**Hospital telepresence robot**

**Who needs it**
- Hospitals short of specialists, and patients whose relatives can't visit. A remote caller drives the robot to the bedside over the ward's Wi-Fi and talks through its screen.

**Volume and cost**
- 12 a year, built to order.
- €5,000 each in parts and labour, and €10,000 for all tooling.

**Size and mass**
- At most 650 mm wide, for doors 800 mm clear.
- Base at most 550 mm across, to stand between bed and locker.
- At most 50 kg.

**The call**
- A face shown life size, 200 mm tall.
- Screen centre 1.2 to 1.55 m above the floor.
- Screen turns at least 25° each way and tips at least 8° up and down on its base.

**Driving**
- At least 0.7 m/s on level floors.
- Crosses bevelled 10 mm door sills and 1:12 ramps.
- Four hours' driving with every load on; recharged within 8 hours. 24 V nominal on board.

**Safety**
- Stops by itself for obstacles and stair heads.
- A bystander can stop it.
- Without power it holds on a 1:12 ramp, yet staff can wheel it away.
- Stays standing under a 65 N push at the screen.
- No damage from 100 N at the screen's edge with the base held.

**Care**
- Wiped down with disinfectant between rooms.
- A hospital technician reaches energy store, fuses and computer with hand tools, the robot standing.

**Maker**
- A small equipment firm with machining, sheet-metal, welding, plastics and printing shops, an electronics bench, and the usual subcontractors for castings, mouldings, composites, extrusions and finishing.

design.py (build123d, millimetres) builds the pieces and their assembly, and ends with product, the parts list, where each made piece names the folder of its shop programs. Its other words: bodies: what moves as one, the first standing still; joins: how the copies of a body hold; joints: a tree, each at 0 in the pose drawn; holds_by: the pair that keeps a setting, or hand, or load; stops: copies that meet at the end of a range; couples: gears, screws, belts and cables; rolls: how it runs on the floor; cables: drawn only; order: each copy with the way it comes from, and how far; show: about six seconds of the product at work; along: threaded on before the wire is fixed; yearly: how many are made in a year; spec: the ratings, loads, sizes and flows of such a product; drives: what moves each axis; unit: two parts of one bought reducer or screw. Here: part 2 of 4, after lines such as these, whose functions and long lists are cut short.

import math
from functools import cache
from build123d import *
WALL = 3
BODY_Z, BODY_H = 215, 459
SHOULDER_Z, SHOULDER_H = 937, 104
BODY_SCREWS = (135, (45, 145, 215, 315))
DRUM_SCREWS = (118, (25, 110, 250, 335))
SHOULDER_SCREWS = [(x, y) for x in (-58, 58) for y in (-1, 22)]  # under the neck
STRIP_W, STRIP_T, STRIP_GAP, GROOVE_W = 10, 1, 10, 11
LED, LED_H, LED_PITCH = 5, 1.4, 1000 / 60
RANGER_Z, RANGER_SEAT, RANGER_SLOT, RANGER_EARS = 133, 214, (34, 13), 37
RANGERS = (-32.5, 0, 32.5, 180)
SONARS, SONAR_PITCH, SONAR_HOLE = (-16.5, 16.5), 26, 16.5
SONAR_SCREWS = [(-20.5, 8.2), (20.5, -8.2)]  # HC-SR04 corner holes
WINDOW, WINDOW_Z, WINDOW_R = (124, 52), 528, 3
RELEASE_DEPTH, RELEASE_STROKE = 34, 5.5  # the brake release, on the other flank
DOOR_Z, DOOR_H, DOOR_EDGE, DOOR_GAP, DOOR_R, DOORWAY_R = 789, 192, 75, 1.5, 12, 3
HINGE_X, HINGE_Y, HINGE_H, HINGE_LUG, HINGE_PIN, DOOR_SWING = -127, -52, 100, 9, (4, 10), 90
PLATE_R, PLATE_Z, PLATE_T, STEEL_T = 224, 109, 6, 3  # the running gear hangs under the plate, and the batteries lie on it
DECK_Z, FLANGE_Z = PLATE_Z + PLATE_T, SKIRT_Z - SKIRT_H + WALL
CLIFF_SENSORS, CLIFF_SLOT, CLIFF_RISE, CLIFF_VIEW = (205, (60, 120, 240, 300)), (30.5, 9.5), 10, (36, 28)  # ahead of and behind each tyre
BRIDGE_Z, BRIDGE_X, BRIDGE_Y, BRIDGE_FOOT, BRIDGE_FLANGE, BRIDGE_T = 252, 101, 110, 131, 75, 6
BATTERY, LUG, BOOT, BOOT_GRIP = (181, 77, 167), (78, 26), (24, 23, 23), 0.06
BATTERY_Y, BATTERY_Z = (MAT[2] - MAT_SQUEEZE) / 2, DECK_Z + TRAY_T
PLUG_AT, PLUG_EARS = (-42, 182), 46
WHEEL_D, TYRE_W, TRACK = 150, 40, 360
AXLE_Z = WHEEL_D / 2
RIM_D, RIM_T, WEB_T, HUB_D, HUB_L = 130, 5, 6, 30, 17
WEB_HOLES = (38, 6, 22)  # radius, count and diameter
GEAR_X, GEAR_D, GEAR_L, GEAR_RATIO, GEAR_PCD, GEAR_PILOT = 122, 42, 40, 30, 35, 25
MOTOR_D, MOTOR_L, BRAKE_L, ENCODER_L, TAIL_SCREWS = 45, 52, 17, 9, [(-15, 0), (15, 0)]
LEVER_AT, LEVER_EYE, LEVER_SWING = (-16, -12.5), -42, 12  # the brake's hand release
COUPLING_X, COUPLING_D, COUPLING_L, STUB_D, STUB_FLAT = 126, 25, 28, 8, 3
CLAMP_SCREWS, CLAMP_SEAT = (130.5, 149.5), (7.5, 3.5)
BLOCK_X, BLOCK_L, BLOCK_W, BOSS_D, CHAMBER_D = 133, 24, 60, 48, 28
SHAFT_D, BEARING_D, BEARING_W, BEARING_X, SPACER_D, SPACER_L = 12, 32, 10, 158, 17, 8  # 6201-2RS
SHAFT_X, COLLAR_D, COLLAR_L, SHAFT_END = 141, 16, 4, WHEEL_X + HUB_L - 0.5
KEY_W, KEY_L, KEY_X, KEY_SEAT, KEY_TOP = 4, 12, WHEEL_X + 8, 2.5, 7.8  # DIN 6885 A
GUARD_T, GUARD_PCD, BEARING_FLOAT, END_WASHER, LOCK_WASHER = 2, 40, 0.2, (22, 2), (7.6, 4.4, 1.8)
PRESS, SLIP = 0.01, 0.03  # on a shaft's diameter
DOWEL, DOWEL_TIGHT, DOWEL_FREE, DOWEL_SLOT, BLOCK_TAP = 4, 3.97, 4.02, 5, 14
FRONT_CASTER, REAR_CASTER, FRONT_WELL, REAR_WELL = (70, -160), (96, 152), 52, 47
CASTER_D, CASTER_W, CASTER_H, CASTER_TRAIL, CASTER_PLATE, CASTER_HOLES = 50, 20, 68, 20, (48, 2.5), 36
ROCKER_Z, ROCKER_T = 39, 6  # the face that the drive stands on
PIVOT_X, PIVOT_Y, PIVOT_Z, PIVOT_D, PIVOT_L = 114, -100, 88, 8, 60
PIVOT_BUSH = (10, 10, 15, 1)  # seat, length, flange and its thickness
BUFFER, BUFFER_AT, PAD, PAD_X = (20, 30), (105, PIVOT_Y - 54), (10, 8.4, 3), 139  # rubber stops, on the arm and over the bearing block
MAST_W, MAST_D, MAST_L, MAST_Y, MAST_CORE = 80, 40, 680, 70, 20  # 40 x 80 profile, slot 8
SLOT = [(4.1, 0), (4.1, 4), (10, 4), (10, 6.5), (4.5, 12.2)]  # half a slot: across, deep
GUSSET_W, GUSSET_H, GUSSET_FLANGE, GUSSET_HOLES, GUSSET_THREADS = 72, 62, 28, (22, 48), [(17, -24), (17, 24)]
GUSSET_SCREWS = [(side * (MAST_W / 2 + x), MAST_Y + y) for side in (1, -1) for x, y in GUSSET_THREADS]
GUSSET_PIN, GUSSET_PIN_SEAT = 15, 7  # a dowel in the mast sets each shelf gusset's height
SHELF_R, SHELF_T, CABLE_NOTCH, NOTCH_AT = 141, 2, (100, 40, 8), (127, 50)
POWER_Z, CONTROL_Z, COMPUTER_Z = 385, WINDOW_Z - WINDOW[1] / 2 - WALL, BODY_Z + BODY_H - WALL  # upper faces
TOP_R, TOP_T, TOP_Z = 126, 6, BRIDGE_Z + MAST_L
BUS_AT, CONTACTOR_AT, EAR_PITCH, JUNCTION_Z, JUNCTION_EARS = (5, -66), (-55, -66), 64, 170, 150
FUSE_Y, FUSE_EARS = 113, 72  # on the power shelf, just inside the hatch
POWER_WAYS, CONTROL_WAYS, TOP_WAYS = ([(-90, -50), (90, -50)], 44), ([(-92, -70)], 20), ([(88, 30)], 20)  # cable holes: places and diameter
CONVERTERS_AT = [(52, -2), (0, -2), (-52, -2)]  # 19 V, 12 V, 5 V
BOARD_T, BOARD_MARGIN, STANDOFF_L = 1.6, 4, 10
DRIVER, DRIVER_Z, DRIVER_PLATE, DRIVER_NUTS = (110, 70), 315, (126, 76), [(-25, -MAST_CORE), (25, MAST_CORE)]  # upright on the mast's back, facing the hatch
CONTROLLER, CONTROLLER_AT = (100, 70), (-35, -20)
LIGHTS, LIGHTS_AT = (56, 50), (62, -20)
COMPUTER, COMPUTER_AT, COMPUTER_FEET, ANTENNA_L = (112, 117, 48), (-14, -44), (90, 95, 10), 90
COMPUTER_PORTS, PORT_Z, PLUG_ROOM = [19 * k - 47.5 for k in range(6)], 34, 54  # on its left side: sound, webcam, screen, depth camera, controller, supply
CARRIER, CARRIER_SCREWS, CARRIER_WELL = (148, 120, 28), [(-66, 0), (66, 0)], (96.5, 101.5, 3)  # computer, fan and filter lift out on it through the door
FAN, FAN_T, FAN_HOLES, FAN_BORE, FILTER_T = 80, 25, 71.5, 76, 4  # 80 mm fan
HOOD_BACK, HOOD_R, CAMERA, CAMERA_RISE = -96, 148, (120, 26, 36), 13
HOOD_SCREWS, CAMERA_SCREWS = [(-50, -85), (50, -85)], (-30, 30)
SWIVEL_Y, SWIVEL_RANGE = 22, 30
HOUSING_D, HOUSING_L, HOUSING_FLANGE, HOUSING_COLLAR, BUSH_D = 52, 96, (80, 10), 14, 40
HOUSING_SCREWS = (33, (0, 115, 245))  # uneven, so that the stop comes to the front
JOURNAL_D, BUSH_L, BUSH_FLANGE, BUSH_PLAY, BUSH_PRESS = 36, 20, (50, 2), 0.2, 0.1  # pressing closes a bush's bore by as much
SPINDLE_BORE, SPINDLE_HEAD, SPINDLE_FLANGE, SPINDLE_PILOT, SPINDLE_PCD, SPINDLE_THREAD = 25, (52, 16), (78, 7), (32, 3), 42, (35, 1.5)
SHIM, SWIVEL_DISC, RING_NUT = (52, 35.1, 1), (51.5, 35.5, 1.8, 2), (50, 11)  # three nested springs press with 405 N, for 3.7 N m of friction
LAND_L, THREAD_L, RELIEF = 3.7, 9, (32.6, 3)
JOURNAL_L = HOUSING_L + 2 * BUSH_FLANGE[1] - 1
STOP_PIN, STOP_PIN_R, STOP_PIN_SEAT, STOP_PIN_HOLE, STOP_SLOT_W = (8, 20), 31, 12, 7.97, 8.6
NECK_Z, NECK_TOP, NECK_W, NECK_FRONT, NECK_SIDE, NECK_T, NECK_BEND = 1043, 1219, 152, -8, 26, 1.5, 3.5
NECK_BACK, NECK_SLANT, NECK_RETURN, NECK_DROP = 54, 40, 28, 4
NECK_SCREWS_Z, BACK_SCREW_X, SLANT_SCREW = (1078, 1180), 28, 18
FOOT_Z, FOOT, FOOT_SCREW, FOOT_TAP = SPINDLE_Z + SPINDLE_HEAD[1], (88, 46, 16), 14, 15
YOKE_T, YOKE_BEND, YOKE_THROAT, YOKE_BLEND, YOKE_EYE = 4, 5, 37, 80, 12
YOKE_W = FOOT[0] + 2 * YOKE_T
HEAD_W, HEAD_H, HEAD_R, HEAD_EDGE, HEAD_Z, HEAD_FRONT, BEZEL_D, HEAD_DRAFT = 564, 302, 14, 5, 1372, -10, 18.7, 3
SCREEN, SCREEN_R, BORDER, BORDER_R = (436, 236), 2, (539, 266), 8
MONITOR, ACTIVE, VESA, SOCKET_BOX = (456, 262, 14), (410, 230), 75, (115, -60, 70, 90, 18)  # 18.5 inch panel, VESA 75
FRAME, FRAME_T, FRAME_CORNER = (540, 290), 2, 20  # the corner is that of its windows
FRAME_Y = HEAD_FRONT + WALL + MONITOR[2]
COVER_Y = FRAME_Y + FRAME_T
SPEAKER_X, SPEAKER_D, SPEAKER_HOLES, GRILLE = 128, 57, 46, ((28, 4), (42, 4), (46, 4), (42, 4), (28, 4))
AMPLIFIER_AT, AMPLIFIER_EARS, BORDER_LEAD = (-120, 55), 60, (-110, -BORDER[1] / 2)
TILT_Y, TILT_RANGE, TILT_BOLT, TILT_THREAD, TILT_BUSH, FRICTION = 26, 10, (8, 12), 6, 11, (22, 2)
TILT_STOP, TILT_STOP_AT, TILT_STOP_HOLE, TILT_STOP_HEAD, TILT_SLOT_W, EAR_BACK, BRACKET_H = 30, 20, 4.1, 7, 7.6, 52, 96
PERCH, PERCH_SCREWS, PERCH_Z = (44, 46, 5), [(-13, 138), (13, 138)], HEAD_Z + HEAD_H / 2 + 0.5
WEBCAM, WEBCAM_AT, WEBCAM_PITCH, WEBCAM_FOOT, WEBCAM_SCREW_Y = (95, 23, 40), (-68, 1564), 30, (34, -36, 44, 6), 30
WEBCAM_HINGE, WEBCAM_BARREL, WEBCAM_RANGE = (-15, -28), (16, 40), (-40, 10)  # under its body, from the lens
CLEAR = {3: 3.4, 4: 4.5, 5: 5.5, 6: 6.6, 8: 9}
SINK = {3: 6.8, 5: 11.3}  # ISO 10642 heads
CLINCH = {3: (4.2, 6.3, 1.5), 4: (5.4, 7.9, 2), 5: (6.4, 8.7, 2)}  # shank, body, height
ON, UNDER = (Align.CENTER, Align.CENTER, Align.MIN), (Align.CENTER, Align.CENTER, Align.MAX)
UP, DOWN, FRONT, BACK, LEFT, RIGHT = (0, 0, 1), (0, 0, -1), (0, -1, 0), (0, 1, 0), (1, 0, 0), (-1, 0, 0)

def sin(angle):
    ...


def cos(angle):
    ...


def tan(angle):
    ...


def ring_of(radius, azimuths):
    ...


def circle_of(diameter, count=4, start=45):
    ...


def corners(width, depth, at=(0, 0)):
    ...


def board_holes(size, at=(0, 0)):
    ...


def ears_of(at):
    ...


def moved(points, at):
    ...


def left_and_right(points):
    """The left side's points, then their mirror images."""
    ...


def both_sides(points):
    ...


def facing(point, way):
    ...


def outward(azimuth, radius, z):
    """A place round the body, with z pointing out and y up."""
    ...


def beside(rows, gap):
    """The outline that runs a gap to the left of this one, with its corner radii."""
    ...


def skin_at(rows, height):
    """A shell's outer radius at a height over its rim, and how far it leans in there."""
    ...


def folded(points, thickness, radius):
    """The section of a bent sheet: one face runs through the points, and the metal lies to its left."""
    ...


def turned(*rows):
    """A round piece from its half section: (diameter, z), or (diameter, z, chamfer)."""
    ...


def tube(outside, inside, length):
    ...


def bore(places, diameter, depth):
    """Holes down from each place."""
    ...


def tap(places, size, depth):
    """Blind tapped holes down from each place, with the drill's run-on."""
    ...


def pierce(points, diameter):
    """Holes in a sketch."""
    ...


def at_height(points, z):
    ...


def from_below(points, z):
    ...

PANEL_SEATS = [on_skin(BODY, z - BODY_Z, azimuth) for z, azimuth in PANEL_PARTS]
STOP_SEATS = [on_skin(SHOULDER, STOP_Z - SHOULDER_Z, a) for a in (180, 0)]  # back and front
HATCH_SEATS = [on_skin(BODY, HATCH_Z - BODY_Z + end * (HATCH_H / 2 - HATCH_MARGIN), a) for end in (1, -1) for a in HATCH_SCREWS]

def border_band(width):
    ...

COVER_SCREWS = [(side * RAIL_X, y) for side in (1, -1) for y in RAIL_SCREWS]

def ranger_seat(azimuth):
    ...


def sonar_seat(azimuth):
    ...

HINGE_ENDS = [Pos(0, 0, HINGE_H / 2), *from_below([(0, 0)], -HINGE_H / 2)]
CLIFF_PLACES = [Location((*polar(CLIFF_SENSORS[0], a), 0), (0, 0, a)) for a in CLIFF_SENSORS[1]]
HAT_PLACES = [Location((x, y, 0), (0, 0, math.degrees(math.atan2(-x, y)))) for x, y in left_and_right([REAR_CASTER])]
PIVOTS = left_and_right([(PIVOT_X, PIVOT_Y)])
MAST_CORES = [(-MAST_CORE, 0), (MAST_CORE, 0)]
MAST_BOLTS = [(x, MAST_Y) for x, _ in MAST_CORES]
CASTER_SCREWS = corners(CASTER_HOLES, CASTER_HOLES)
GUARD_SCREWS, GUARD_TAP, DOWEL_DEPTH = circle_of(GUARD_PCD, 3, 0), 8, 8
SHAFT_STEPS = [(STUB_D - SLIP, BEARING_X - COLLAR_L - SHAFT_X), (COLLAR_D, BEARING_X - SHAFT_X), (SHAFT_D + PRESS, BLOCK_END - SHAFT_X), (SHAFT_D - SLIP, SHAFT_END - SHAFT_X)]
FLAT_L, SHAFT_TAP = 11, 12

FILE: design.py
def make_wheel_shaft():
    (stub, a), (collar, b), (seat, c), (nose, end) = SHAFT_STEPS
    with BuildPart() as part:
        add(turned((0, 0), (stub, 0, 0.5), (stub, a), (collar, a, 0.3), (collar, b), (seat, b), (seat, c), (nose, c + 0.5), (nose, end, 0.5), (0, end)))
        tap([(0, 0, end)], 4, SHAFT_TAP)
        with BuildSketch(Plane((0, SHAFT_D / 2, KEY_X - SHAFT_X), x_dir=UP, z_dir=BACK)):
            SlotOverall(KEY_L, KEY_W)
        extrude(amount=-KEY_SEAT, mode=Mode.SUBTRACT)
        with Locations((0, STUB_FLAT, 0)):
            Box(STUB_D, STUB_D, FLAT_L, align=(Align.CENTER, Align.MIN, Align.MIN), mode=Mode.SUBTRACT)
    return part.part


SPACER_BORE = SHAFT_D + 0.1


def make_shaft_spacer():
    return turned((SPACER_BORE, 0), (SPACER_D, 0, 0.3), (SPACER_D, SPACER_L, 0.3), (SPACER_BORE, SPACER_L))


def make_hair_guard():
    with BuildPart() as part:
        with BuildSketch():
            Circle(BOSS_D / 2)
            pierce([(0, 0)], SPACER_D + 3)
            pierce(GUARD_SCREWS, CLEAR[3])
        extrude(amount=GUARD_T)
    return part.part


DISH_L, WEB_CENTRES = TYRE_W - WEB_T, circle_of(2 * WEB_HOLES[0], WEB_HOLES[1], 90)


def make_wheel():
    """Dished over the bearing block; z = 0 is the inside of its web."""
    with BuildPart() as part:
        add(turned((SHAFT_D, 0, 0.5), (RIM_D - 2 * RIM_T, 0), (RIM_D - 2 * RIM_T, -DISH_L, 0.5), (RIM_D, -DISH_L, 0.5), (RIM_D, WEB_T, 1), (HUB_D, WEB_T), (HUB_D, HUB_L, 1), (SHAFT_D, HUB_L)))
        bore(at_height(WEB_CENTRES, WEB_T), WEB_HOLES[2], WEB_T)
        Box(KEY_TOP, KEY_W, HUB_L, align=(Align.MIN, Align.CENTER, Align.MIN), mode=Mode.SUBTRACT)
    return part.part


def make_end_washer():
    return tube(END_WASHER[0], CLEAR[4], END_WASHER[1])


# ---- Mast and shelves

def mast_outline():
    """Six T-slots round a 40 x 80 bar."""
    slot, points = [(-a, d) for a, d in SLOT] + SLOT[::-1], []
    for k, (half, reach, slots) in enumerate([(MAST_W / 2, MAST_D / 2, (-MAST_CORE, MAST_CORE)), (MAST_D / 2, MAST_W / 2, (0,))] * 2):
        side = [(2 - half, 0), *((at + a, d) for at in slots for a, d in slot), (half - 2, 0)]
        points += [(a * cos(90 * k) - (d - reach) * sin(90 * k), a * sin(90 * k) + (d - reach) * cos(90 * k)) for a, d in side]
    return points


MAST_VOID = [(-7, -16.5), (7, -16.5), (7, -12), (12.5, -6), (12.5, 6), (7, 12), (7, 16.5), (-7, 16.5), (-7, 12), (-12.5, 6), (-12.5, -6), (-7, -12)]
CORE_D, CORE_TAP = 6.8, 22
PIN_HOLES = [facing((side * MAST_W / 2, -GUSSET_PIN, z - SHELF_T - GUSSET_HOLES[0] - BRIDGE_Z), (side, 0, 0)) for z in (POWER_Z, CONTROL_Z, COMPUTER_Z) for side in (1, -1)]


def make_mast():
    with BuildPart() as part:
        with BuildSketch():
            Polygon(*mast_outline(), align=None)
            Polygon(*MAST_VOID, align=None, mode=Mode.SUBTRACT)
            pierce(MAST_CORES, CORE_D)
        extrude(amount=MAST_L)
        bore(at_height(MAST_CORES, MAST_L) + from_below(MAST_CORES, 0), 8, CORE_TAP)
        with Locations(*PIN_HOLES):
            add(turned((0, 0), (0, -GUSSET_PIN_SEAT - 0.3 * DOWEL), (DOWEL_TIGHT, -GUSSET_PIN_SEAT), (DOWEL_TIGHT, 0)), mode=Mode.SUBTRACT)
    return part.part


def make_gusset():
    """The mast lies at x = 0 and a shelf on z = 0."""
    with BuildPart() as part:
        extrude(Plane.XZ * folded([(GUSSET_FLANGE, 0), (0, 0), (0, -GUSSET_H)], STEEL_T, STEEL_T), amount=GUSSET_W / 2, both=True)
        with BuildSketch(Plane.YZ):
            Polygon((-GUSSET_W, 1), (-GUSSET_W, -14), (-GUSSET_W / 2, -14), (-13, -GUSSET_H), (13, -GUSSET_H), (GUSSET_W / 2, -14), (GUSSET_W, -14), (GUSSET_W, 1), align=None)
            pierce([(0, -z) for z in GUSSET_HOLES], CLEAR[6])
            pierce([(side * GUSSET_PIN, -GUSSET_HOLES[0]) for side in (-1, 1)], DOWEL + 0.2)
        extrude(amount=GUSSET_FLANGE + 1, both=True, mode=Mode.INTERSECT)
        bore(GUSSET_THREADS, CLINCH[5][0], STEEL_T)
    return part.part


def shelf_blank():
    x, y = NOTCH_AT
    with BuildSketch() as blank:
        Circle(SHELF_R)
        with Locations((0, MAST_Y)):
            RectangleRounded(MAST_W + 0.6, MAST_D + 0.6, 2, mode=Mode.SUBTRACT)
        with Locations((-x, y), (x, y)):
            RectangleRounded(*CABLE_NOTCH, mode=Mode.SUBTRACT)
        pierce(GUSSET_SCREWS, CLEAR[5])
    return blank.sketch


CONVERTER_SCREWS = [p for at in CONVERTERS_AT for p in ears_of(at)]
FUSE_SCREWS = [(-FUSE_EARS / 2, FUSE_Y), (FUSE_EARS / 2, FUSE_Y)]
FAN_SCREWS, COMPUTER_SCREWS = corners(FAN_HOLES, FAN_HOLES), corners(*COMPUTER_FEET[:2])


def make_power_shelf():
    with BuildPart() as part:
        with BuildSketch():
            add(shelf_blank())
            pierce(CONVERTER_SCREWS + FUSE_SCREWS, CLINCH[3][0])
            pierce(*POWER_WAYS)
        extrude(amount=-SHELF_T)
    return part.part


def make_control_shelf():
    with BuildPart() as part:
        with BuildSketch():
            add(shelf_blank())
            pierce(board_holes(CONTROLLER, CONTROLLER_AT) + board_holes(LIGHTS, LIGHTS_AT) + HOOD_SCREWS, CLINCH[3][0])
            pierce(*CONTROL_WAYS)
        extrude(amount=-SHELF_T)
    return part.part


def make_computer_shelf():
    with BuildPart() as part:
        with BuildSketch():
            add(shelf_blank())
            with Locations(COMPUTER_AT):  # the fan hangs in it, and the computer's screw heads locate the carrier
                RectangleRounded(*CARRIER_WELL, mode=Mode.SUBTRACT)
            pierce(moved(CARRIER_SCREWS, COMPUTER_AT) + ring_of(*BODY_SCREWS), CLINCH[4][0])
        extrude(amount=-SHELF_T)
    return part.part


def make_computer_carrier():
    with BuildPart() as part:
        with BuildSketch():
            RectangleRounded(*CARRIER)
            pierce([(0, 0)], FAN_BORE)
            pierce(FAN_SCREWS, CLINCH[4][0])
            pierce(COMPUTER_SCREWS, CLEAR[3])
            pierce(CARRIER_SCREWS, CLEAR[4])
        extrude(amount=SHELF_T)
    return part.part


def make_driver_plate():
    """It stands on the bridge deck, against the mast."""
    with BuildPart() as part:
        with BuildSketch():
            RectangleRounded(*DRIVER_PLATE, 3)
            pierce(board_holes(DRIVER), CLINCH[3][0])
            pierce(DRIVER_NUTS, CLEAR[6])
        extrude(amount=SHELF_T)
    return part.part


SWIVEL_SCREWS = [(x, y + SWIVEL_Y) for x, y in ring_of(*HOUSING_SCREWS)]


def make_top_plate():
    with BuildPart() as part:
        with BuildSketch():
            Circle(TOP_R)
            with Locations((-142, -75), (142, -75)):  # the door's hinge and catch pass here
                RectangleRounded(100, 100, 10, mode=Mode.SUBTRACT)
            pierce([(0, SWIVEL_Y)], HOUSING_D + 0.3)
            pierce(ring_of(*DRUM_SCREWS), 4)
            pierce(MAST_BOLTS, CLEAR[8])
            pierce(SHOULDER_SCREWS + SWIVEL_SCREWS, CLEAR[5])
            pierce(*TOP_WAYS)
            pierce([(0, -65)], 60)
        extrude(amount=TOP_T)
        with Locations(*at_height(GUSSET_SCREWS, TOP_T)):
            CounterSinkHole(CLEAR[5] / 2, SINK[5] / 2, TOP_T, 90)
    return part.part


# ---- Head swivel

WAIST = (TOP_T + HOUSING_FLANGE[1], HOUSING_L - HOUSING_COLLAR)


def make_swivel_housing():
    """A spool: the lower flange is screwed to the top plate, the upper one carries the stop pin."""
    flange, thick = HOUSING_FLANGE
    with BuildPart() as part:
        add(turned((BUSH_D, 0, 0.5), (HOUSING_D, 0, 0.5), (HOUSING_D, TOP_T), (flange, TOP_T), (flange, WAIST[0]), (HOUSING_D, WAIST[0]),
                   (HOUSING_D, WAIST[1]), (flange, WAIST[1]), (flange, HOUSING_L, 0.5), (BUSH_D, HOUSING_L, 0.5)))
        bore(at_height(ring_of(*HOUSING_SCREWS), WAIST[0]), 5, thick)
        bore([(0, -STOP_PIN_R, HOUSING_L)], STOP_PIN_HOLE, HOUSING_COLLAR)
    return part.part


def make_swivel_bush():
    flange, thick = BUSH_FLANGE
    return turned((JOURNAL_D, -BUSH_L), (BUSH_D + BUSH_PRESS, -BUSH_L, 0.5), (BUSH_D + BUSH_PRESS, 0), (flange, 0), (flange, thick), (JOURNAL_D, thick, 0.5))


SPINDLE_L = JOURNAL_L + LAND_L + RELIEF[1] + THREAD_L
SPINDLE_D, SPINDLE_SCREWS, SPINDLE_TAP = JOURNAL_D - BUSH_PLAY, circle_of(SPINDLE_PCD), 10.5


def stop_slot():
    swing = SWIVEL_RANGE - math.degrees((STOP_SLOT_W - STOP_PIN[0]) / 2 / STOP_PIN_R)
    with BuildSketch() as slot:
        with BuildLine(mode=Mode.PRIVATE):
            travel = CenterArc((0, 0), STOP_PIN_R, -90 - swing, 2 * swing)
        SlotArc(travel, STOP_SLOT_W)
    return slot.sketch


def make_swivel_spindle():
    """Hollow, for the head's cables; z = 0 is the underside of its head."""
    (head, high), (flange, thick), (pilot, rise), thread = SPINDLE_HEAD, SPINDLE_FLANGE, SPINDLE_PILOT, SPINDLE_THREAD[0]
    land = -JOURNAL_L - LAND_L
    with BuildPart() as part:
        add(turned((SPINDLE_BORE, -SPINDLE_L, 1), (thread, -SPINDLE_L, 1.2), (thread, THREAD_L - SPINDLE_L), (RELIEF[0], THREAD_L - SPINDLE_L), (RELIEF[0], land), (thread, land),
                   (thread, -JOURNAL_L), (SPINDLE_D, -JOURNAL_L), (SPINDLE_D, 0), (flange, 0), (flange, thick), (head, thick), (head, high, 0.5),
                   (pilot - SLIP, high), (pilot - SLIP, high + rise, 0.5), (SPINDLE_BORE, high + rise, 1)))
        tap(at_height(SPINDLE_SCREWS, high), 5, SPINDLE_TAP)
        extrude(stop_slot(), amount=thick, dir=UP, mode=Mode.SUBTRACT)
    return part.part


# ---- Neck

FOOT_ENDS = [facing((side * FOOT[0] / 2, y, FOOT[2] / 2), (side, 0, 0)) for side in (-1, 1) for y in (-FOOT_SCREW, FOOT_SCREW)]


def make_neck_foot():
    high = FOOT[2]
    with BuildPart() as part:
        Box(*FOOT, align=ON)
        bore([(0, 0, high)], SPINDLE_PILOT[0], high)
        bore(at_height(SPINDLE_SCREWS, high), CLEAR[5], high)
        tap(FOOT_ENDS, 6, FOOT_TAP)
    return part.part


TILT_STOP_Y, TILT_STOP_Z = TILT_Y + TILT_STOP * sin(TILT_STOP_AT), HEAD_Z - TILT_STOP * cos(TILT_STOP_AT)
BACK_SCREWS = [(x, z) for z in NECK_SCREWS_Z for x in (-BACK_SCREW_X, BACK_SCREW_X)]
YOKE_SCREWS = [(SWIVEL_Y + side * FOOT_SCREW, FOOT[2] / 2) for side in (-1, 1)]


def make_yoke():  # a channel, cut back where the head swings past it
    half, eye, throat, front = YOKE_W / 2, HEAD_Z - FOOT_Z, NECK_TOP - FOOT_Z, SWIVEL_Y - FOOT[1] / 2
    with BuildPart() as part:
        extrude(folded([(half, front), (half, NECK_BACK), (-half, NECK_BACK), (-half, front)], YOKE_T, YOKE_BEND), amount=eye + YOKE_EYE)
        with BuildSketch(Plane.YZ):
            Polygon((front, 0), (60, 0), (60, eye + YOKE_EYE), (TILT_Y, eye + YOKE_EYE), (TILT_Y - YOKE_EYE, eye), (YOKE_THROAT, throat + 45), (YOKE_THROAT, throat - 25), (front, 50), align=None)
            fillet(vertices().filter_by_position(Axis.X, YOKE_THROAT - 1, YOKE_THROAT + 1), YOKE_BLEND)
            with Locations((TILT_Y, eye)):
                Circle(YOKE_EYE)
            pierce([(TILT_Y, eye)], TILT_THREAD)
            pierce([(TILT_STOP_Y, TILT_STOP_Z - FOOT_Z)], TILT_STOP_HOLE)
            pierce(YOKE_SCREWS, CLEAR[6])
        extrude(amount=YOKE_W, both=True, mode=Mode.INTERSECT)
        bore([facing((x, NECK_BACK, z - FOOT_Z), BACK) for x, z in BACK_SCREWS], 3, YOKE_T)
    return part.part


def on_slant(run):
    """A point of the neck's left rear slant, so far from its side."""
    return NECK_W / 2 - run * sin(NECK_SLANT), NECK_SIDE + run * cos(NECK_SLANT)


SLANT_PLACES = [facing((side * on_slant(SLANT_SCREW)[0], on_slant(SLANT_SCREW)[1], z - NECK_Z), (side * cos(NECK_SLANT), sin(NECK_SLANT), 0)) for side in (1, -1) for z in NECK_SCREWS_Z]
NECK_OUTLINE = both_sides([(NECK_W / 2, NECK_FRONT), (NECK_W / 2, NECK_SIDE), on_slant(NECK_RETURN)])

def make_neck_front():
    with BuildPart() as part:
        extrude(folded(NECK_OUTLINE, NECK_T, NECK_BEND), amount=NECK_TOP - NECK_Z)
        with Locations((0, NECK_FRONT + NECK_BEND + NECK_T + 1, NECK_TOP - NECK_Z)):  # room for the head to tilt
            Box(NECK_W, NECK_W, NECK_DROP, align=(Align.CENTER, Align.MIN, Align.MAX), mode=Mode.SUBTRACT)
        bore(SLANT_PLACES, CLINCH[3][0], NECK_T)
    return part.part


def make_neck_back():
    with BuildPart() as part:
        inside = both_sides([on_slant((NECK_BACK - NECK_SIDE) / cos(NECK_SLANT)), on_slant(8)])
        extrude(folded(inside, NECK_T, NECK_BEND), amount=NECK_TOP - NECK_DROP - NECK_Z)
        bore([place * Pos(0, 0, NECK_T) for place in SLANT_PLACES], CLEAR[3], NECK_T)
        bore([facing((x, NECK_BACK + NECK_T, z - NECK_Z), BACK) for x, z in BACK_SCREWS], CLEAR[3], NECK_T)
    return part.part


def make_neck_cap():  # closes the neck round the yoke
    with BuildPart() as part:
        with BuildSketch():
            Polygon(*beside(NECK_OUTLINE, NECK_T), align=None)
            fillet(vertices().filter_by_position(Axis.Y, NECK_FRONT, NECK_SIDE), NECK_BEND)
            with Locations((0, YOKE_THROAT - 2)):
                Rectangle(YOKE_W + 2, NECK_BACK, align=(Align.CENTER, Align.MIN), mode=Mode.SUBTRACT)
        extrude(amount=-10)
        with Locations((0, 13, -WALL)):
            Box(NECK_W - 12, 28, 10, align=UNDER, mode=Mode.SUBTRACT)
    return part.part


# ---- Head

EAR_X = YOKE_W / 2 + FRICTION[1]
VESA_SCREWS = corners(VESA, VESA)
AMPLIFIER_SCREWS = [(AMPLIFIER_AT[0] + side * AMPLIFIER_EARS / 2, AMPLIFIER_AT[1]) for side in (-1, 1)]


def make_head_bracket():
    """Its origin is the middle of its VESA face; its axes are the robot's."""
    half, back, pivot = EAR_X + STEEL_T, EAR_BACK - COVER_Y, TILT_Y - COVER_Y
    swing = TILT_RANGE - math.degrees((TILT_SLOT_W - TILT_STOP_HEAD) / 2 / TILT_STOP)
    with BuildPart() as part:
        extrude(folded([(-half, back), (-half, 0), (half, 0), (half, back)], STEEL_T, STEEL_T), amount=BRACKET_H / 2, both=True)
        with BuildSketch(Plane.YZ):
            top = BRACKET_H / 2
            Polygon((-1, -top), (back - 10, -top), (back, 10 - top), (back, 12), (14, top), (-1, top), align=None)
            pierce([(pivot, 0)], TILT_BUSH)
            with BuildLine(mode=Mode.PRIVATE):
                travel = CenterArc((pivot, 0), TILT_STOP, TILT_STOP_AT - 90 - swing, 2 * swing)
            SlotArc(travel, TILT_SLOT_W, mode=Mode.SUBTRACT)
        extrude(amount=2 * half, both=True, mode=Mode.INTERSECT)
        bore([facing((x, STEEL_T, z), BACK) for x, z in VESA_SCREWS], CLEAR[4], STEEL_T)
        bore([facing((0, STEEL_T, 0), BACK)], 50, STEEL_T)
    return part.part


def make_head_frame():
    with BuildPart() as part:
        with BuildSketch():
            RectangleRounded(*FRAME, 8)
            x, y, width, high, _ = SOCKET_BOX
            with Locations((x + 30, y + 45)):
                RectangleRounded(width + 70, high + 110, FRAME_CORNER, mode=Mode.SUBTRACT)
            with Locations((-x - 30, -40)):
                RectangleRounded(width + 70, 120, FRAME_CORNER, mode=Mode.SUBTRACT)
            pierce(COVER_SCREWS + VESA_SCREWS, CLEAR[4])
            pierce(PERCH_SCREWS, CLINCH[4][0])
            pierce(AMPLIFIER_SCREWS, CLINCH[3][0])
            pierce([(BORDER_LEAD[0], BORDER_LEAD[1] + 5)], 20)
        extrude(amount=-FRAME_T)
    return part.part


TILT_SLEEVE, TILT_EYE, TILT_LEAD_IN = STEEL_T - 0.2, TILT_BOLT[0] + BUSH_PLAY, 0.8


def make_tilt_bush():
    """Pressed into the head bracket from inside; its chamfer leads the yoke's springy ears in."""
    sleeve = TILT_BUSH + BUSH_PRESS
    return turned((TILT_EYE, -TILT_SLEEVE), (sleeve, -TILT_SLEEVE, 0.3), (sleeve, 0), (FRICTION[0], 0), (*FRICTION, TILT_LEAD_IN), (TILT_EYE, FRICTION[1]))


def make_friction_washer():
    return tube(FRICTION[0], TILT_BOLT[0] + 0.3, FRICTION[1])


# ---- Circuit boards

def bare_board(size):
    with BuildPart() as part:
        with BuildSketch():
            RectangleRounded(*size, 2)
            pierce(board_holes(size), 3.2)
        extrude(amount=BOARD_T)
    return part.part


def make_motor_driver():
    return bare_board(DRIVER)


def make_controller():
    return bare_board(CONTROLLER)


def make_light_driver():
    return bare_board(LIGHTS)


# ---- Standard parts

def hex_socket(across, top, depth):
    with BuildSketch() as socket:
        RegularPolygon(across / 2, 6, major_radius=False)
    return Solid.extrude(Pos(0, 0, top) * socket.sketch.face(), (0, 0, -depth))


def screw(size, length, head, key):
    """A shank down from z = 0 under a head, given as (diameter, z) from the shank up."""
    with BuildPart() as part:
        add(turned((0, -length), (size, -length, 0.12 * size), *head, (0, head[-1][1])))
        add(hex_socket(key, head[-1][1], 0.36 * size), mode=Mode.SUBTRACT)
    return part.part


@cache
def cap_screw(size, length):
    head, key = {3: (5.5, 2.5), 4: (7, 3), 5: (8.5, 4), 6: (10, 5), 8: (13, 6)}[size]
    return screw(size, length, [(size, 0), (head, 0), (head, size, 0.1 * size)], key)


@cache
def button_screw(size, length):
    head, key = {3: (5.7, 2), 4: (7.6, 2.5), 5: (9.5, 3), 6: (10.5, 4), 6.35: (11.1, 4)}[size]
    return screw(size, length, [(size, 0), (head, 0), (head, 0.08 * size), (0.9 * head, 0.22 * size), (0.72 * head, 0.42 * size), (0.48 * head, 0.55 * size)], key)


def countersunk_screw(size, length):
    return screw(size, length, [(size, -0.62 * size), (2.24 * size, 0)], {3: 2, 5: 3}[size])


@cache
def tapping_screw(size, length):
    with BuildPart() as part:
        add(turned((0, -length), (0.2 * size, -length), (size, 0.8 * size - length), (size, 0), (1.9 * size, 0), (1.9 * size, 0.48 * size), (1.25 * size, 0.83 * size), (0, 0.83 * size)))
        with Locations((0, 0, 0.83 * size), Location((0, 0, 0.83 * size), (0, 0, 90))):
            Box(size, 0.2 * size, size, mode=Mode.SUBTRACT)
    return part.part


def clinch_stud(size, length):
    return turned((0, 0), (size, 0), (size, length), (0, length))


@cache
def lock_nut(size):
    across, high, collar = {3: (5.5, 2.4, 1.6), 4: (7, 3.2, 1.8), 5: (8, 4.7, 1.5), 6: (10, 5.2, 1.8)}[size]
    with BuildPart() as part:
        with BuildSketch():
            RegularPolygon(across / 2, 6, major_radius=False)
        extrude(amount=high)
        Cylinder(0.45 * across, high + collar, align=ON)
        bore([(0, 0, high + collar)], size, high + collar)
    return part.part


@cache
def clinch_nut(size):
    shank, body, high = CLINCH[size]
    return turned((size, -0.9), (shank, -0.9), (shank, 0), (body, 0), (body, high), (size, high))


@cache
def dowel(diameter, length):
    return turned((0, 0), (diameter, 0, 0.1 * diameter), (diameter, length, 0.1 * diameter), (0, length))


def disc_spring(outside, inside, thick, high):
    return turned((inside, high - thick), (outside - 1, 0), (outside, 0), (outside, thick), (inside + 1, high), (inside, high))


def spring_stack(outside, inside, thick, high, count):
    """Disc springs in series, rim to rim and bore to bore."""
    levels = [high * k / count for k in range(count)]
    with BuildPart() as part:
        for k, z in enumerate(levels):
            with Locations(Pos(0, 0, z) if k % 2 else Location((0, 0, z + high / count), (180, 0, 0))):
                add(disc_spring(outside, inside, thick, high / count))
    return part.part


def shoulder_screw(diameter, length):
    size, threaded, head, high, key = {4: (3, 7, 7, 3, 2), 6: (5, 9.5, 10, 4.5, 3), 8: (6, 11, 13, 5.5, 4)}[diameter]
    with BuildPart() as part:
        add(turned((0, -length - threaded), (size, -length - threaded, 0.1 * size), (size, -length), (diameter - SLIP, -length), (diameter - SLIP, 0), (head, 0), (head, high, 0.5), (0, high)))
        add(hex_socket(key, high, high / 2), mode=Mode.SUBTRACT)
    return part.part


def insert(size, length):
    return turned((size, 0), (size, -length), (size + 1, -length), (size + 1, 0))


def make_slot_nut():
    """z = 0 is the mast's face; the slot runs along y."""
    with BuildPart() as part:
        with BuildSketch(Plane.XZ):
            Polygon((-3.9, -2), (-3.9, -4), (-6.8, -4), (-6.8, -7), (-4, -10), (4, -10), (6.8, -7), (6.8, -4), (3.9, -4), (3.9, -2), align=None)
        extrude(amount=10, both=True)
        bore([(0, 0)], 6, 10)
        with Locations((0, 6.8, -10)):  # the sprung ball that keeps it where it is put
            Sphere(SLOT[-1][1] - 10)
    return part.part


def make_key():
    with BuildPart() as part:
        with BuildSketch():
            SlotOverall(KEY_L, KEY_W)
        extrude(amount=KEY_W)
    return part.part


def make_ring_nut():
    with BuildPart() as part:
        outside, high = RING_NUT
        add(turned((SPINDLE_THREAD[0], 0), (44, 0), (44, 3), (outside, 3), (outside, high, 0.5), (SPINDLE_THREAD[0], high)))
        with PolarLocations(outside / 2, 4):
            Box(4, 5, 3 * high, mode=Mode.SUBTRACT)
    return part.part


# ---- Bought drive parts

TAIL = -GEAR_L - MOTOR_L


def make_gearhead():
    """z = 0 is its mounting face."""
    with BuildPart() as part:
        add(turned((12, 2), (12, -12), (34, -12), (34, 4 - GEAR_L), (12, 4 - GEAR_L), (12, -GEAR_L), (GEAR_D, -GEAR_L), (GEAR_D, 0, 0.5), (GEAR_PILOT, 0), (GEAR_PILOT, 2, 0.3)))
        bore(circle_of(GEAR_PCD), 4, 8)
    return part.part


def make_gearhead_output():
    with BuildPart() as part:
        add(turned((0, -24), (6.4, -24), (6.4, -34), (32, -34), (32, -12.1), (11.9, -12.1), (11.9, 2), (STUB_D, 2), (STUB_D, 17, 0.5), (0, 17)))
        with Locations((0, STUB_FLAT, 5)):
            Box(STUB_D, STUB_D, 20, align=(Align.CENTER, Align.MIN, Align.MIN), mode=Mode.SUBTRACT)
    return part.part


def make_motor_stator():
    with BuildPart() as part:
        add(turned((5.1, -GEAR_L), (5.1, -GEAR_L - 4), (29, -GEAR_L - 4), (29, TAIL + 8), (5.1, TAIL + 8), (5.1, TAIL), (MOTOR_D, TAIL, 1), (MOTOR_D, -GEAR_L, 1)))
        bore(from_below(TAIL_SCREWS, TAIL), 3, 6)
        with Locations((0, MOTOR_D / 2 - 1, TAIL + 8)):
            Box(12, 6, 8, align=(Align.CENTER, Align.MIN, Align.CENTER))
    return part.part


def make_motor_rotor():
    end = TAIL - BRAKE_L - ENCODER_L + 2
    return turned((0, end), (5, end, 0.3), (5, TAIL + 8.1), (14, TAIL + 8.1), (14, TAIL + 16), (28, TAIL + 16), (28, -GEAR_L - 4.1), (5, -GEAR_L - 4.1), (5, -34), (6, -34), (6, -25), (0, -25))


def tail_case(diameter, length, room):
    """A case on the motor's tail, from z = 0 down, with its plug on the +y side."""
    with BuildPart() as part:
        add(turned((6, 0), (6, -1), (25, -1), (25, -1 - room), (6, -1 - room), (6, -length), (diameter, -length), (diameter, 0)))
        bore(TAIL_SCREWS, CLEAR[3], length)
        with Locations((0, diameter / 2 - 1, -length / 2)):
            Box(10, 6, 6, align=(Align.CENTER, Align.MIN, Align.CENTER))
    return part.part


def make_brake_magnet():
    """Its release lever lies in a slot opposite the plug, and an ear takes the cable's sheath."""
    with BuildPart() as part:
        add(tail_case(GEAR_D, BRAKE_L, 5))
        with Locations((0, 1 - GEAR_D / 2, 0)):
            Box(10, 27, 2.5, align=(Align.CENTER, Align.MAX, Align.MAX))
        bore([(0, LEVER_EYE)], 4.2, 2.5)
        with Locations((0, *LEVER_AT)):
            Box(8.2, 12, 7, mode=Mode.SUBTRACT)
            Cylinder(1.55, 12.2, rotation=(0, 90, 0), mode=Mode.SUBTRACT)
    return part.part


def make_brake_lever():
    with BuildPart() as part:
        with Locations((0, *LEVER_AT)):
            Cylinder(1.5, 12, rotation=(0, 90, 0))
            with Locations((0, 3, 0)):
                Box(8, LEVER_AT[0] - LEVER_EYE + 7, 2.6, align=(Align.CENTER, Align.MAX, Align.CENTER))
    return part.part


def make_coupling():
    """Each hub has a D bore, and is slit and drawn shut on its shaft."""
    x, seat = CLAMP_SEAT
    with BuildPart() as part:
        add(turned((STUB_D, 0, 0.3), (COUPLING_D, 0, 0.5), (COUPLING_D, 9), (23, 9), (23, 19), (COUPLING_D, 19), (COUPLING_D, COUPLING_L, 0.5), (STUB_D, COUPLING_L, 0.3)))
        with Locations((0, STUB_FLAT, 1.5)):
            Box(STUB_D, STUB_D / 2, SHAFT_X + FLAT_L - COUPLING_X - 2, align=(Align.CENTER, Align.MIN, Align.MIN))
        with Locations(*((0, 0, z - COUPLING_X) for z in CLAMP_SCREWS)):
            Box(COUPLING_D, 1, 10, align=(Align.MIN, Align.CENTER, Align.CENTER), mode=Mode.SUBTRACT)
        for start, diameter, depth in ((COUPLING_D / 2, 6, COUPLING_D / 2 - seat), (seat, 3.2, seat), (0, 3, COUPLING_D / 2)):
            bore([facing((x, start, z - COUPLING_X), BACK) for z in CLAMP_SCREWS], diameter, depth)
    return part.part


def make_pivot_bush():
    seat, length, flange, thick = PIVOT_BUSH
    return turned((PIVOT_D + 0.03, thick - length), (seat, thick - length, 0.3), (seat, 0), (flange, 0), (flange, thick), (PIVOT_D + 0.03, thick))


def make_buffer():
    return turned((0, -10), (6, -10, 0.5), (6, 0), (BUFFER[0], 0), BUFFER, (0, BUFFER[1]))


def make_tyre():
    with BuildPart() as part:
        add(tube(WHEEL_D, RIM_D + 0.05, TYRE_W))
        fillet(part.edges().filter_by(GeomType.CIRCLE).sort_by(SortBy.RADIUS)[-2:], 6)
    return part.part


def make_caster_plate():
    """The caster's plate and fork share an origin: the floor under its swivel."""
    side, thick = CASTER_PLATE
    with BuildPart() as part:
        with BuildSketch(Plane.XY.offset(CASTER_H)):
            RectangleRounded(side, side, 4)
            pierce(CASTER_SCREWS, CLEAR[5])
        extrude(amount=-thick)
        add(turned((0, 54), (16, 54), (16, 55.9), (10, 55.9), (10, 60), (38, 60), (38, CASTER_H), (0, CASTER_H)))
    return part.part


def make_caster_fork():
    with BuildPart() as part:
        with BuildSketch(Plane.YZ):
            Polygon((-12, 56), (CASTER_TRAIL - 6, CASTER_D / 2 - 4), (CASTER_TRAIL + 7, CASTER_D / 2), (12, 56), align=None)
            with Locations((CASTER_TRAIL, CASTER_D / 2)):
                Circle(7.5)
        extrude(amount=CASTER_W / 2 + 3, both=True)
        Box(CASTER_W + 1, 100, 56, align=ON, mode=Mode.SUBTRACT)
        with Locations((0, 0, 56)):
            add(tube(37, 10.1, 4))
        with Locations(facing((0, CASTER_TRAIL, CASTER_D / 2), LEFT)):
            Cylinder(3, CASTER_W + 6)
    return part.part


def make_caster_wheel():
    with BuildPart() as part:
        Cylinder(CASTER_D / 2, CASTER_W)
        fillet(part.edges().filter_by(GeomType.CIRCLE), 5)
        Hole(3.05)
    return part.part


# ---- Bought electrics

def make_battery():
    with BuildPart() as part:
        with BuildSketch():
            RectangleRounded(*BATTERY[:2], 4)
        extrude(amount=BATTERY[2])
        fillet(part.edges().group_by(Axis.Z)[-1], 2)
        with Locations(*((side * LUG[0], LUG[1], BATTERY[2]) for side in (-1, 1))):
            Box(26, 26, 14, align=UNDER, mode=Mode.SUBTRACT)
            Box(12, 3, 14, align=UNDER)
    return part.part


def make_terminal_boot():  # it fills the battery's recess, and covers lug and bolt; z = 0 is the recess's floor
    with BuildPart() as part:
        Box(*BOOT, align=ON)
        fillet(part.edges().group_by(Axis.Z)[-1], 3)
        Box(12, 3 - BOOT_GRIP, 14, align=ON, mode=Mode.SUBTRACT)
    return part.part


def eared_box(width, length, high, pitch, terminals):
    """A case on two screw ears along y, with terminals on its lid."""
    with BuildPart() as part:
        with BuildSketch():
            RectangleRounded(min(width, 20), pitch + 9, 3)
            pierce([(0, -pitch / 2), (0, pitch / 2)], CLEAR[3])
        extrude(amount=3)
        with BuildSketch():
            RectangleRounded(width, length, 3)
        extrude(amount=high)
        with Locations(*at_height(terminals, high)):
            Box(7, 7, TERMINAL_H, align=ON)
    return part.part


TERMINAL_H, PLUG_H, FUSE_H, BUS_H, CONTACTOR_H, CONVERTER_H, AMPLIFIER_H, JUNCTION = 4, 16, 22, 18, 45, 22, 10, (138, 24, 22)
PLUG_ENDS, FUSE_ENDS = [(0, y) for y in (13.5, 4.5, -4.5, -13.5)], [(x, y) for x in (10, -10) for y in (21, 7, -7, -21)]
BUS_STUDS, CONVERTER_ENDS = [(x, y) for x in (10, -10) for y in (-20, -10, 0, 10, 20)], [(6, -20), (10, 20), (0, 20), (-10, 20), (-6, -20)]
CONTACTOR_ENDS, JUNCTION_PORTS, AMPLIFIER_ENDS = corners(20, 24), [12 * k - 60 for k in range(11)], [(-12, -16), (12, -16), (-12, 16), (12, 16)]


def make_junction():  # z = 0 is its back, and its sockets look up
    length, high, deep = JUNCTION
    with BuildPart() as part:
        with BuildSketch():
            RectangleRounded(JUNCTION_EARS + 9, 14, 3)
            pierce([(-JUNCTION_EARS / 2, 0), (JUNCTION_EARS / 2, 0)], CLEAR[3])
        extrude(amount=3)
        Box(length, high, deep, align=ON)
        with Locations(*(facing((x, high / 2, deep / 2), BACK) for x in JUNCTION_PORTS)):
            Cylinder(4.5, TERMINAL_H, align=ON)
    return part.part


def make_ranger():  # Sharp GP2Y0A housing; z = 0 is the front of its ears
    with BuildPart() as part:
        with BuildSketch():
            SlotOverall(44.5, 7.5)
            pierce([(-RANGER_EARS / 2, 0), (RANGER_EARS / 2, 0)], 3.2)
        extrude(amount=-1.5)
        Box(29.5, 13, 6.3, align=UNDER)
        Box(29.5, 8.4, 5.5, align=ON)
        with Locations((-10, 0), (8, 0)):
            Cylinder(3.4, 7.2, align=ON)
        Box(10, 6, 11, align=UNDER)
    return part.part


def make_sonar():  # HC-SR04; z = 0 is the front of its board
    cans = [(-SONAR_PITCH / 2, 0), (SONAR_PITCH / 2, 0)]
    with BuildPart() as part:
        with BuildSketch():
            Rectangle(45, 20)
            pierce(SONAR_SCREWS, 2.4)
        extrude(amount=-BOARD_T)
        with Locations(*cans):
            Cylinder(8, 11, align=ON)
        bore(at_height(cans, 11), 13, 1)
        Box(11, 5, 11, align=UNDER)
    return part.part


def make_depth_camera():
    """It looks along z from its back at z = 0: emitter, lamp, colour and infrared lenses."""
    width, high, depth = CAMERA
    with BuildPart() as part:
        with BuildSketch():
            RectangleRounded(width, high - 1, 4)
        extrude(amount=depth)
        for x, diameter in ((-43, 17), (-15, 4), (9, 15), (38, 15)):
            bore([(x, 0, depth)], diameter, 2)
        with Locations((0, -CAMERA_RISE - WINDOW[1] / 2, 0)):
            Box(80, 14, depth, align=(Align.CENTER, Align.MIN, Align.MIN))
            Box(22, 30, depth - 12, align=(Align.CENTER, Align.MIN, Align.MIN))
        bore(from_below([(x, 0) for x in CAMERA_SCREWS], 0), 3, 8)
    return part.part


def make_computer():  # with its two Wi-Fi rods
    width, depth, high = COMPUTER
    with BuildPart() as part:
        with BuildSketch(Plane.XY.offset(COMPUTER_FEET[2])):
            RectangleRounded(width, depth, 10)
        extrude(amount=high)
        with Locations(*COMPUTER_SCREWS):
            Cylinder(4, COMPUTER_FEET[2], align=ON)
        bore(from_below(COMPUTER_SCREWS, 0), 3, 8)
        with Locations(*((-36, side * 40, COMPUTER_FEET[2] + high) for side in (-1, 1))):
            Cone(5, 3.5, ANTENNA_L, align=ON)
        with Locations(*((width / 2, y, PORT_Z) for y in COMPUTER_PORTS)):
            Box(8, 10, 7)
        with Locations(*((x, -depth / 2, PORT_Z) for x in (-30, -10, 35))):
            Box(13, 8, 6, mode=Mode.SUBTRACT)
    return part.part


def make_fan():
    with BuildPart() as part:
        with BuildSketch():
            RectangleRounded(FAN, FAN, 4)
            pierce([(0, 0)], FAN_BORE)
            pierce(corners(FAN_HOLES, FAN_HOLES), CLEAR[4])
        extrude(amount=FAN_T)
        Cylinder(16, FAN_T - 2, align=ON)
        with PolarLocations(0, 2):
            Box(FAN - 2, 3, 2, align=ON)
        with PolarLocations(25, 7), Locations(Location((0, 0, 13), (50, 0, 0))):
            Box(22, 16, 1)
    return part.part


def make_fan_filter():
    with BuildPart() as part:
        with BuildSketch():
            RectangleRounded(FAN, FAN, 4)
            pierce(corners(FAN_HOLES, FAN_HOLES), CLEAR[4])
            with GridLocations(11, 11, 6, 6):
                Rectangle(9, 9, mode=Mode.SUBTRACT)
        extrude(amount=FILTER_T)
    return part.part


PANEL_THREAD, STOP_THREAD, STOP_GASKET, PANEL_NUT_H, PANEL_DEPTH, STOP_DEPTH = 19, 22, 1, 3, 22, 32


def make_main_switch():
    return turned((0, -PANEL_DEPTH), (15, -PANEL_DEPTH), (15, -14), (PANEL_THREAD, -14), (PANEL_THREAD, 0), (22, 0), (22, 1.5, 0.8), (15, 1.5), (15, 2.5, 0.5), (0, 2.5))


def make_charge_socket():
    with BuildPart() as part:
        add(turned((0, -PANEL_DEPTH), (15, -PANEL_DEPTH), (15, -14), (PANEL_THREAD, -14), (PANEL_THREAD, 0), (25, 0), (25, 2, 1), (16, 2), (16, -6), (13, -6), (13, 1), (0, 1)))
        bore(at_height(circle_of(7, 3, 0), 1), 2.5, 8)
    return part.part


def make_release_sleeve():
    return turned((0, -RELEASE_DEPTH), (15, -RELEASE_DEPTH), (15, -14), (PANEL_THREAD, -14), (PANEL_THREAD, 0), (25, 0), (25, 2, 1), (6.1, 2), (6.1, -14), (10.1, -14), (10.1, -17 - RELEASE_STROKE), (0, -17 - RELEASE_STROKE))


def make_release_knob():
    return turned((0, -17 - RELEASE_STROKE), (10, -17 - RELEASE_STROKE), (10, -14 - RELEASE_STROKE), (6, -14 - RELEASE_STROKE), (6, 2), (12, 2), (12, 15), (30, 15, 1.5), (30, 22, 2), (0, 22))


def make_stop_button():
    return turned((0, -STOP_DEPTH), (20, -STOP_DEPTH), (20, -14), (STOP_THREAD, -14), (STOP_THREAD, 0), (29, 0), (29, 6, 1), (18, 6), (18, 12), (38, 12), (38, 18), (30, 21), (0, 22))


def led_count(length):
    return int(length / LED_PITCH)


def light_ring(rows, height):
    """A strip round a shell's spigot, open at the back; z = 0 is its middle."""
    radius, lean = skin_at(rows, height)
    gap, shift = math.degrees(STRIP_GAP / radius), STRIP_W / 2 * tan(lean)
    count = led_count(2 * math.pi * radius - STRIP_GAP)
    with BuildPart() as part:
        with BuildSketch(Plane.XZ.rotated((0, 0, 90 + gap / 2))):
            Polygon((radius + shift, -STRIP_W / 2), (radius + shift + STRIP_T, -STRIP_W / 2), (radius - shift + STRIP_T, STRIP_W / 2), (radius - shift, STRIP_W / 2), align=None)
        revolve(axis=Axis.Z, revolution_arc=360 - gap)
        with Locations(*(outward(math.degrees((k - (count - 1) / 2) * LED_PITCH / radius), radius + STRIP_T / 2, 0) for k in range(count))):
            Box(LED, LED, LED_H + STRIP_T / 2, align=ON)
    return part.part


def make_light_border():
    across, up = led_count(BORDER[0]), led_count(BORDER[1])
    with BuildPart() as part:
        extrude(border_band(STRIP_W), amount=STRIP_T)
        with Locations((0, 0, STRIP_T)):
            with GridLocations(LED_PITCH, BORDER[1], across, 2):
                Box(LED, LED, LED_H, align=ON)
            with GridLocations(BORDER[0], LED_PITCH, 2, up):
                Box(LED, LED, LED_H, align=ON)
    return part.part


def make_monitor():
    """z = 0 is its back."""
    x, y, width, high, deep = SOCKET_BOX
    with BuildPart() as part:
        Box(*MONITOR, align=ON)
        with Locations((0, 0, MONITOR[2])):
            Box(*ACTIVE, 0.5, align=UNDER, mode=Mode.SUBTRACT)
        with Locations((x, y)):
            Box(width, high, deep, align=UNDER)
        with Locations((x - 15, y + high / 2, -11), (x + 15, y + high / 2, -11)):
            Box(15, 8, 7)
        bore(from_below(VESA_SCREWS, 0), 4, 7)
    return part.part


SPEAKER_H = 26


def make_speaker():
    with BuildPart() as part:
        with BuildSketch():
            RectangleRounded(SPEAKER_D, SPEAKER_D, 6)
            pierce(corners(SPEAKER_HOLES, SPEAKER_HOLES), 3)
        extrude(amount=-4)
        add(turned((0, -SPEAKER_H), (34, -SPEAKER_H), (34, -14), (54, -4), (0, -4)))
        add(turned((0, -10), (16, -10), (50, 0), (0, 0)), mode=Mode.SUBTRACT)
    return part.part


WEBCAM_BODY = Location((0, WEBCAM_AT[0], WEBCAM_AT[1] - PERCH_Z), (90 + WEBCAM_PITCH, 0, 0))


WEBCAM_AXIS = WEBCAM_BODY * Location((0, *WEBCAM_HINGE), (0, 90, 0))


def make_webcam():
    """It shares its stand's origin."""
    width, high, depth = WEBCAM
    with BuildPart() as part:
        with BuildSketch(Plane(WEBCAM_BODY)):
            SlotOverall(width, high)
        extrude(amount=-depth)
        fillet(part.edges().filter_by(lambda e: abs(e.length - depth) > 0.1), 2)
        bore([WEBCAM_BODY], 15, 1.5)
        with BuildSketch(Plane(WEBCAM_BODY)):
            with Locations((-29, 0), (29, 0)):
                RectangleRounded(22, 10, 2)
        extrude(amount=-0.6, mode=Mode.SUBTRACT)
        with Locations(WEBCAM_AXIS):
            Cylinder(WEBCAM_BARREL[0] / 2 + 0.05, WEBCAM_BARREL[1] + 0.1, mode=Mode.SUBTRACT)
            Cylinder(WEBCAM_BARREL[0] / 2 + 0.5, 8)
            Cylinder(2, WEBCAM_BARREL[1])
    return part.part


def make_webcam_stand():
    """z = 0 is the underside of its foot."""
    foot, toe, heel, thick = WEBCAM_FOOT
    (barrel, length), (_, y, z) = WEBCAM_BARREL, WEBCAM_AXIS.position
    with BuildPart() as part:
        with BuildSketch():
            with Locations((0, (toe + heel) / 2)):
                RectangleRounded(foot, heel - toe, 6)
        extrude(amount=thick)
        with BuildSketch(Plane.XY.offset(thick - 1)):
            with Locations((0, toe + 10)):
                RectangleRounded(22, 16, 4)
        with BuildSketch(Plane.XY.offset(z - 3)):
            with Locations((0, y)):
                RectangleRounded(length - 1, barrel - 2, 3)
        loft()
        with Locations(WEBCAM_AXIS):
            Cylinder(barrel / 2, length)
            Cylinder(barrel / 2 + 0.6, 8.1, mode=Mode.SUBTRACT)
            Cylinder(2.02, length, mode=Mode.SUBTRACT)
        bore(from_below([(0, WEBCAM_SCREW_Y)], 0), 6.35, thick - 0.6)  # 1/4-20 tripod thread
    return part.part


def edge_trim(opening, wall, reach):
    """A channel round an opening's edge, as far out as reach; the sheet's upper face is z = 0."""
    width, depth, corner = opening
    with BuildPart() as part:
        for grow, z, high in ((0, -wall, wall), (3, 0, 1), (3, -wall - 1, 1)):
            with BuildSketch(Plane.XY.offset(z)):
                RectangleRounded(width + 2 * grow, depth + 2 * grow, corner + grow)
                RectangleRounded(width - 2, depth - 2, corner - 1, mode=Mode.SUBTRACT)
            extrude(amount=high)
        with Locations((reach, 0)):
            Box(2 * width, 2 * depth, 4 * wall, align=(Align.MAX, Align.CENTER, Align.CENTER), mode=Mode.INTERSECT)
    return part.part


def grommet(hole, wall, inside):
    return turned((inside, -wall - 2), (hole - 1, -wall - 2), (hole + 1.6, -wall), (hole, -wall), (hole, 0), (hole + 4, 0), (hole + 4, 1.5, 0.7), (inside, 1.5))


# ---- Where things stand

def each(outer, inner):
    return [a * b for a in outer for b in inner]


def along_axle(*distances):
    """Places on the left axle, then on the right one."""
    return each(AXLES, [Pos(0, 0, d) for d in distances])


def along_motor(distance):
    return each(MOTORS, [Pos(0, 0, distance)])


def on_rockers(z):
    """A flat piece of the left rocker, and the same piece turned over for the right one."""
    return [Pos(0, 0, z), Location((0, 0, z + ROCKER_T), (0, 180, 0))]


def in_head(y, points=((0, 0),)):
    """Places in the head that face the front."""
    return [Location((x, y, HEAD_Z + z), (90, 0, 0)) for x, z in points]


def behind_head(y, points=((0, 0),)):
    return [Location((x, y, HEAD_Z + z), (90, 180, 0)) for x, z in points]


def on_pivot(x, y=TILT_Y, z=HEAD_Z, way=1):
    return [facing((side * x, y, z), (side * way, 0, 0)) for side in (1, -1)]


def panel_nut_under(place, radius, across):
    """A flat nut bears on a hollow wall at its rim."""
    return place * Pos(0, 0, -WALL - across ** 2 / 8 / (radius - WALL)) * Rot(180, 0, 0)


AXLES = [Rot(0, 0, turn) * Plane((0, 0, AXLE_Z), x_dir=BACK, z_dir=LEFT).location for turn in (0, 180)]
MOTORS = [axle * Rot(0, 0, turn) for axle, turn in zip(AXLES, (-90, 90))]  # plugs to the back, brake levers to the front
PIVOT_FEET = at_height(PIVOTS, ROCKER_Z)
CASTER_AXES = left_and_right([FRONT_CASTER]) + left_and_right([REAR_CASTER])
CASTERS = at_height(CASTER_AXES, 0)
CASTER_SEATS, CASTER_TOPS = CASTERS[:2] + HAT_PLACES, [CASTER_H + t for t in (ROCKER_T, ROCKER_T, STEEL_T, STEEL_T)]
PACK_Z = BATTERY_Z + BATTERY[1] / 2
BATTERIES = [outward(a, BATTERY_Y, PACK_Z) for a in (0, 180)]
PLUS_POLES, MINUS_POLES = (each(BATTERIES, [Pos(side * LUG[0], LUG[1], BATTERY[2] - 14)]) for side in (1, -1))
PLUG_PLACE, FUSE_PLACE = Location((*PLUG_AT, BATTERY_Z), (0, 0, 90)), Location((0, FUSE_Y, POWER_Z), (0, 0, 90))
BRIDGE_SIDES = [Location((0, 0, DECK_Z), (0, 0, turn)) for turn in (0, 180)]

SIDES = [Location((side * MAST_W / 2, MAST_Y), (0, 0, 90 - 90 * side)) for side in (1, -1)]
SHELF_UNDERSIDES = [POWER_Z - SHELF_T, CONTROL_Z - SHELF_T, COMPUTER_Z - SHELF_T, TOP_Z]
GUSSETS = each([Pos(0, 0, BRIDGE_Z)], each(SIDES, [Rot(180, 0, 0)])) + each([Pos(0, 0, z) for z in SHELF_UNDERSIDES], SIDES)
SLOT_NUTS = each(GUSSETS, [Location((0, 0, -z), (0, 90, 0)) * Rot(0, 0, 90) for z in GUSSET_HOLES])
RANGER_PLACES, SONAR_PLACES = [ranger_seat(a) for a in RANGERS], [sonar_seat(a) for a in SONARS]
CLIFF_SEATS = each([Pos(0, 0, DECK_Z + CLIFF_RISE)], each(CLIFF_PLACES, [Rot(180, 0, 0)]))
JUNCTION_PLACE = outward(-90, BRIDGE_X, JUNCTION_Z)
DRIVER_SEAT = Plane((0, MAST_Y + MAST_D / 2, DRIVER_Z), x_dir=DOWN, z_dir=BACK).location
DRIVER_BOLTS = each([DRIVER_SEAT], [Location((x, y, 0), (0, 0, 90)) for x, y in DRIVER_NUTS])
BOARDS = [(DRIVER, DRIVER_SEAT), (CONTROLLER, Pos(*CONTROLLER_AT, CONTROL_Z - SHELF_T)), (LIGHTS, Pos(*LIGHTS_AT, CONTROL_Z - SHELF_T))]
STANDOFFS = [seat * Pos(x, y) for size, seat in BOARDS for x, y in board_holes(size)]
BOARD_PLACES = [seat * Pos(0, 0, STANDOFF_L) for _, seat in BOARDS]
CARRIER_PLACE = Pos(*COMPUTER_AT, COMPUTER_Z)
CAMERA_PLACE = outward(0, -HOOD_BACK, WINDOW_Z + CAMERA_RISE)
SWITCH_PLACE, SOCKET_PLACE, RELEASE_PLACE = PANEL_PLACES = each([Pos(0, 0, BODY_Z)], PANEL_SEATS)
HATCH_PLACES = each([Pos(0, 0, BODY_Z)], HATCH_SEATS)
HINGE_PLACES = each([Pos(HINGE_X, HINGE_Y, DOOR_Z)], HINGE_ENDS)
NOTCHES = [Location((side * NOTCH_AT[0], NOTCH_AT[1], z), (0, 0, 90 - 90 * side)) for z in (POWER_Z, CONTROL_Z, COMPUTER_Z) for side in (1, -1)]
STOP_PLACE, FRONT_STOP_PLACE = STOP_PLACES = each([Pos(0, 0, SHOULDER_Z)], STOP_SEATS)
SWIVEL = Pos(0, SWIVEL_Y)
SLANT_SEATS = each([Pos(0, 0, NECK_Z)], SLANT_PLACES)
SHIM_Z = TOP_Z - BUSH_FLANGE[1] - SHIM[2]
TILT_WASHER, TILT_DISCS = (24, 8.4, 2), (16, 8.2, 0.6, 3, 4)  # ISO 7093; four DIN 2093 B, pressed down from 4.2 high to 370 N, for 2.2 N m of friction
WASHER_X = EAR_X + STEEL_T + FRICTION[1]
AMPLIFIER_PLACE = behind_head(FRAME_Y + STANDOFF_L, [AMPLIFIER_AT])[0] * Rot(0, 0, 90)
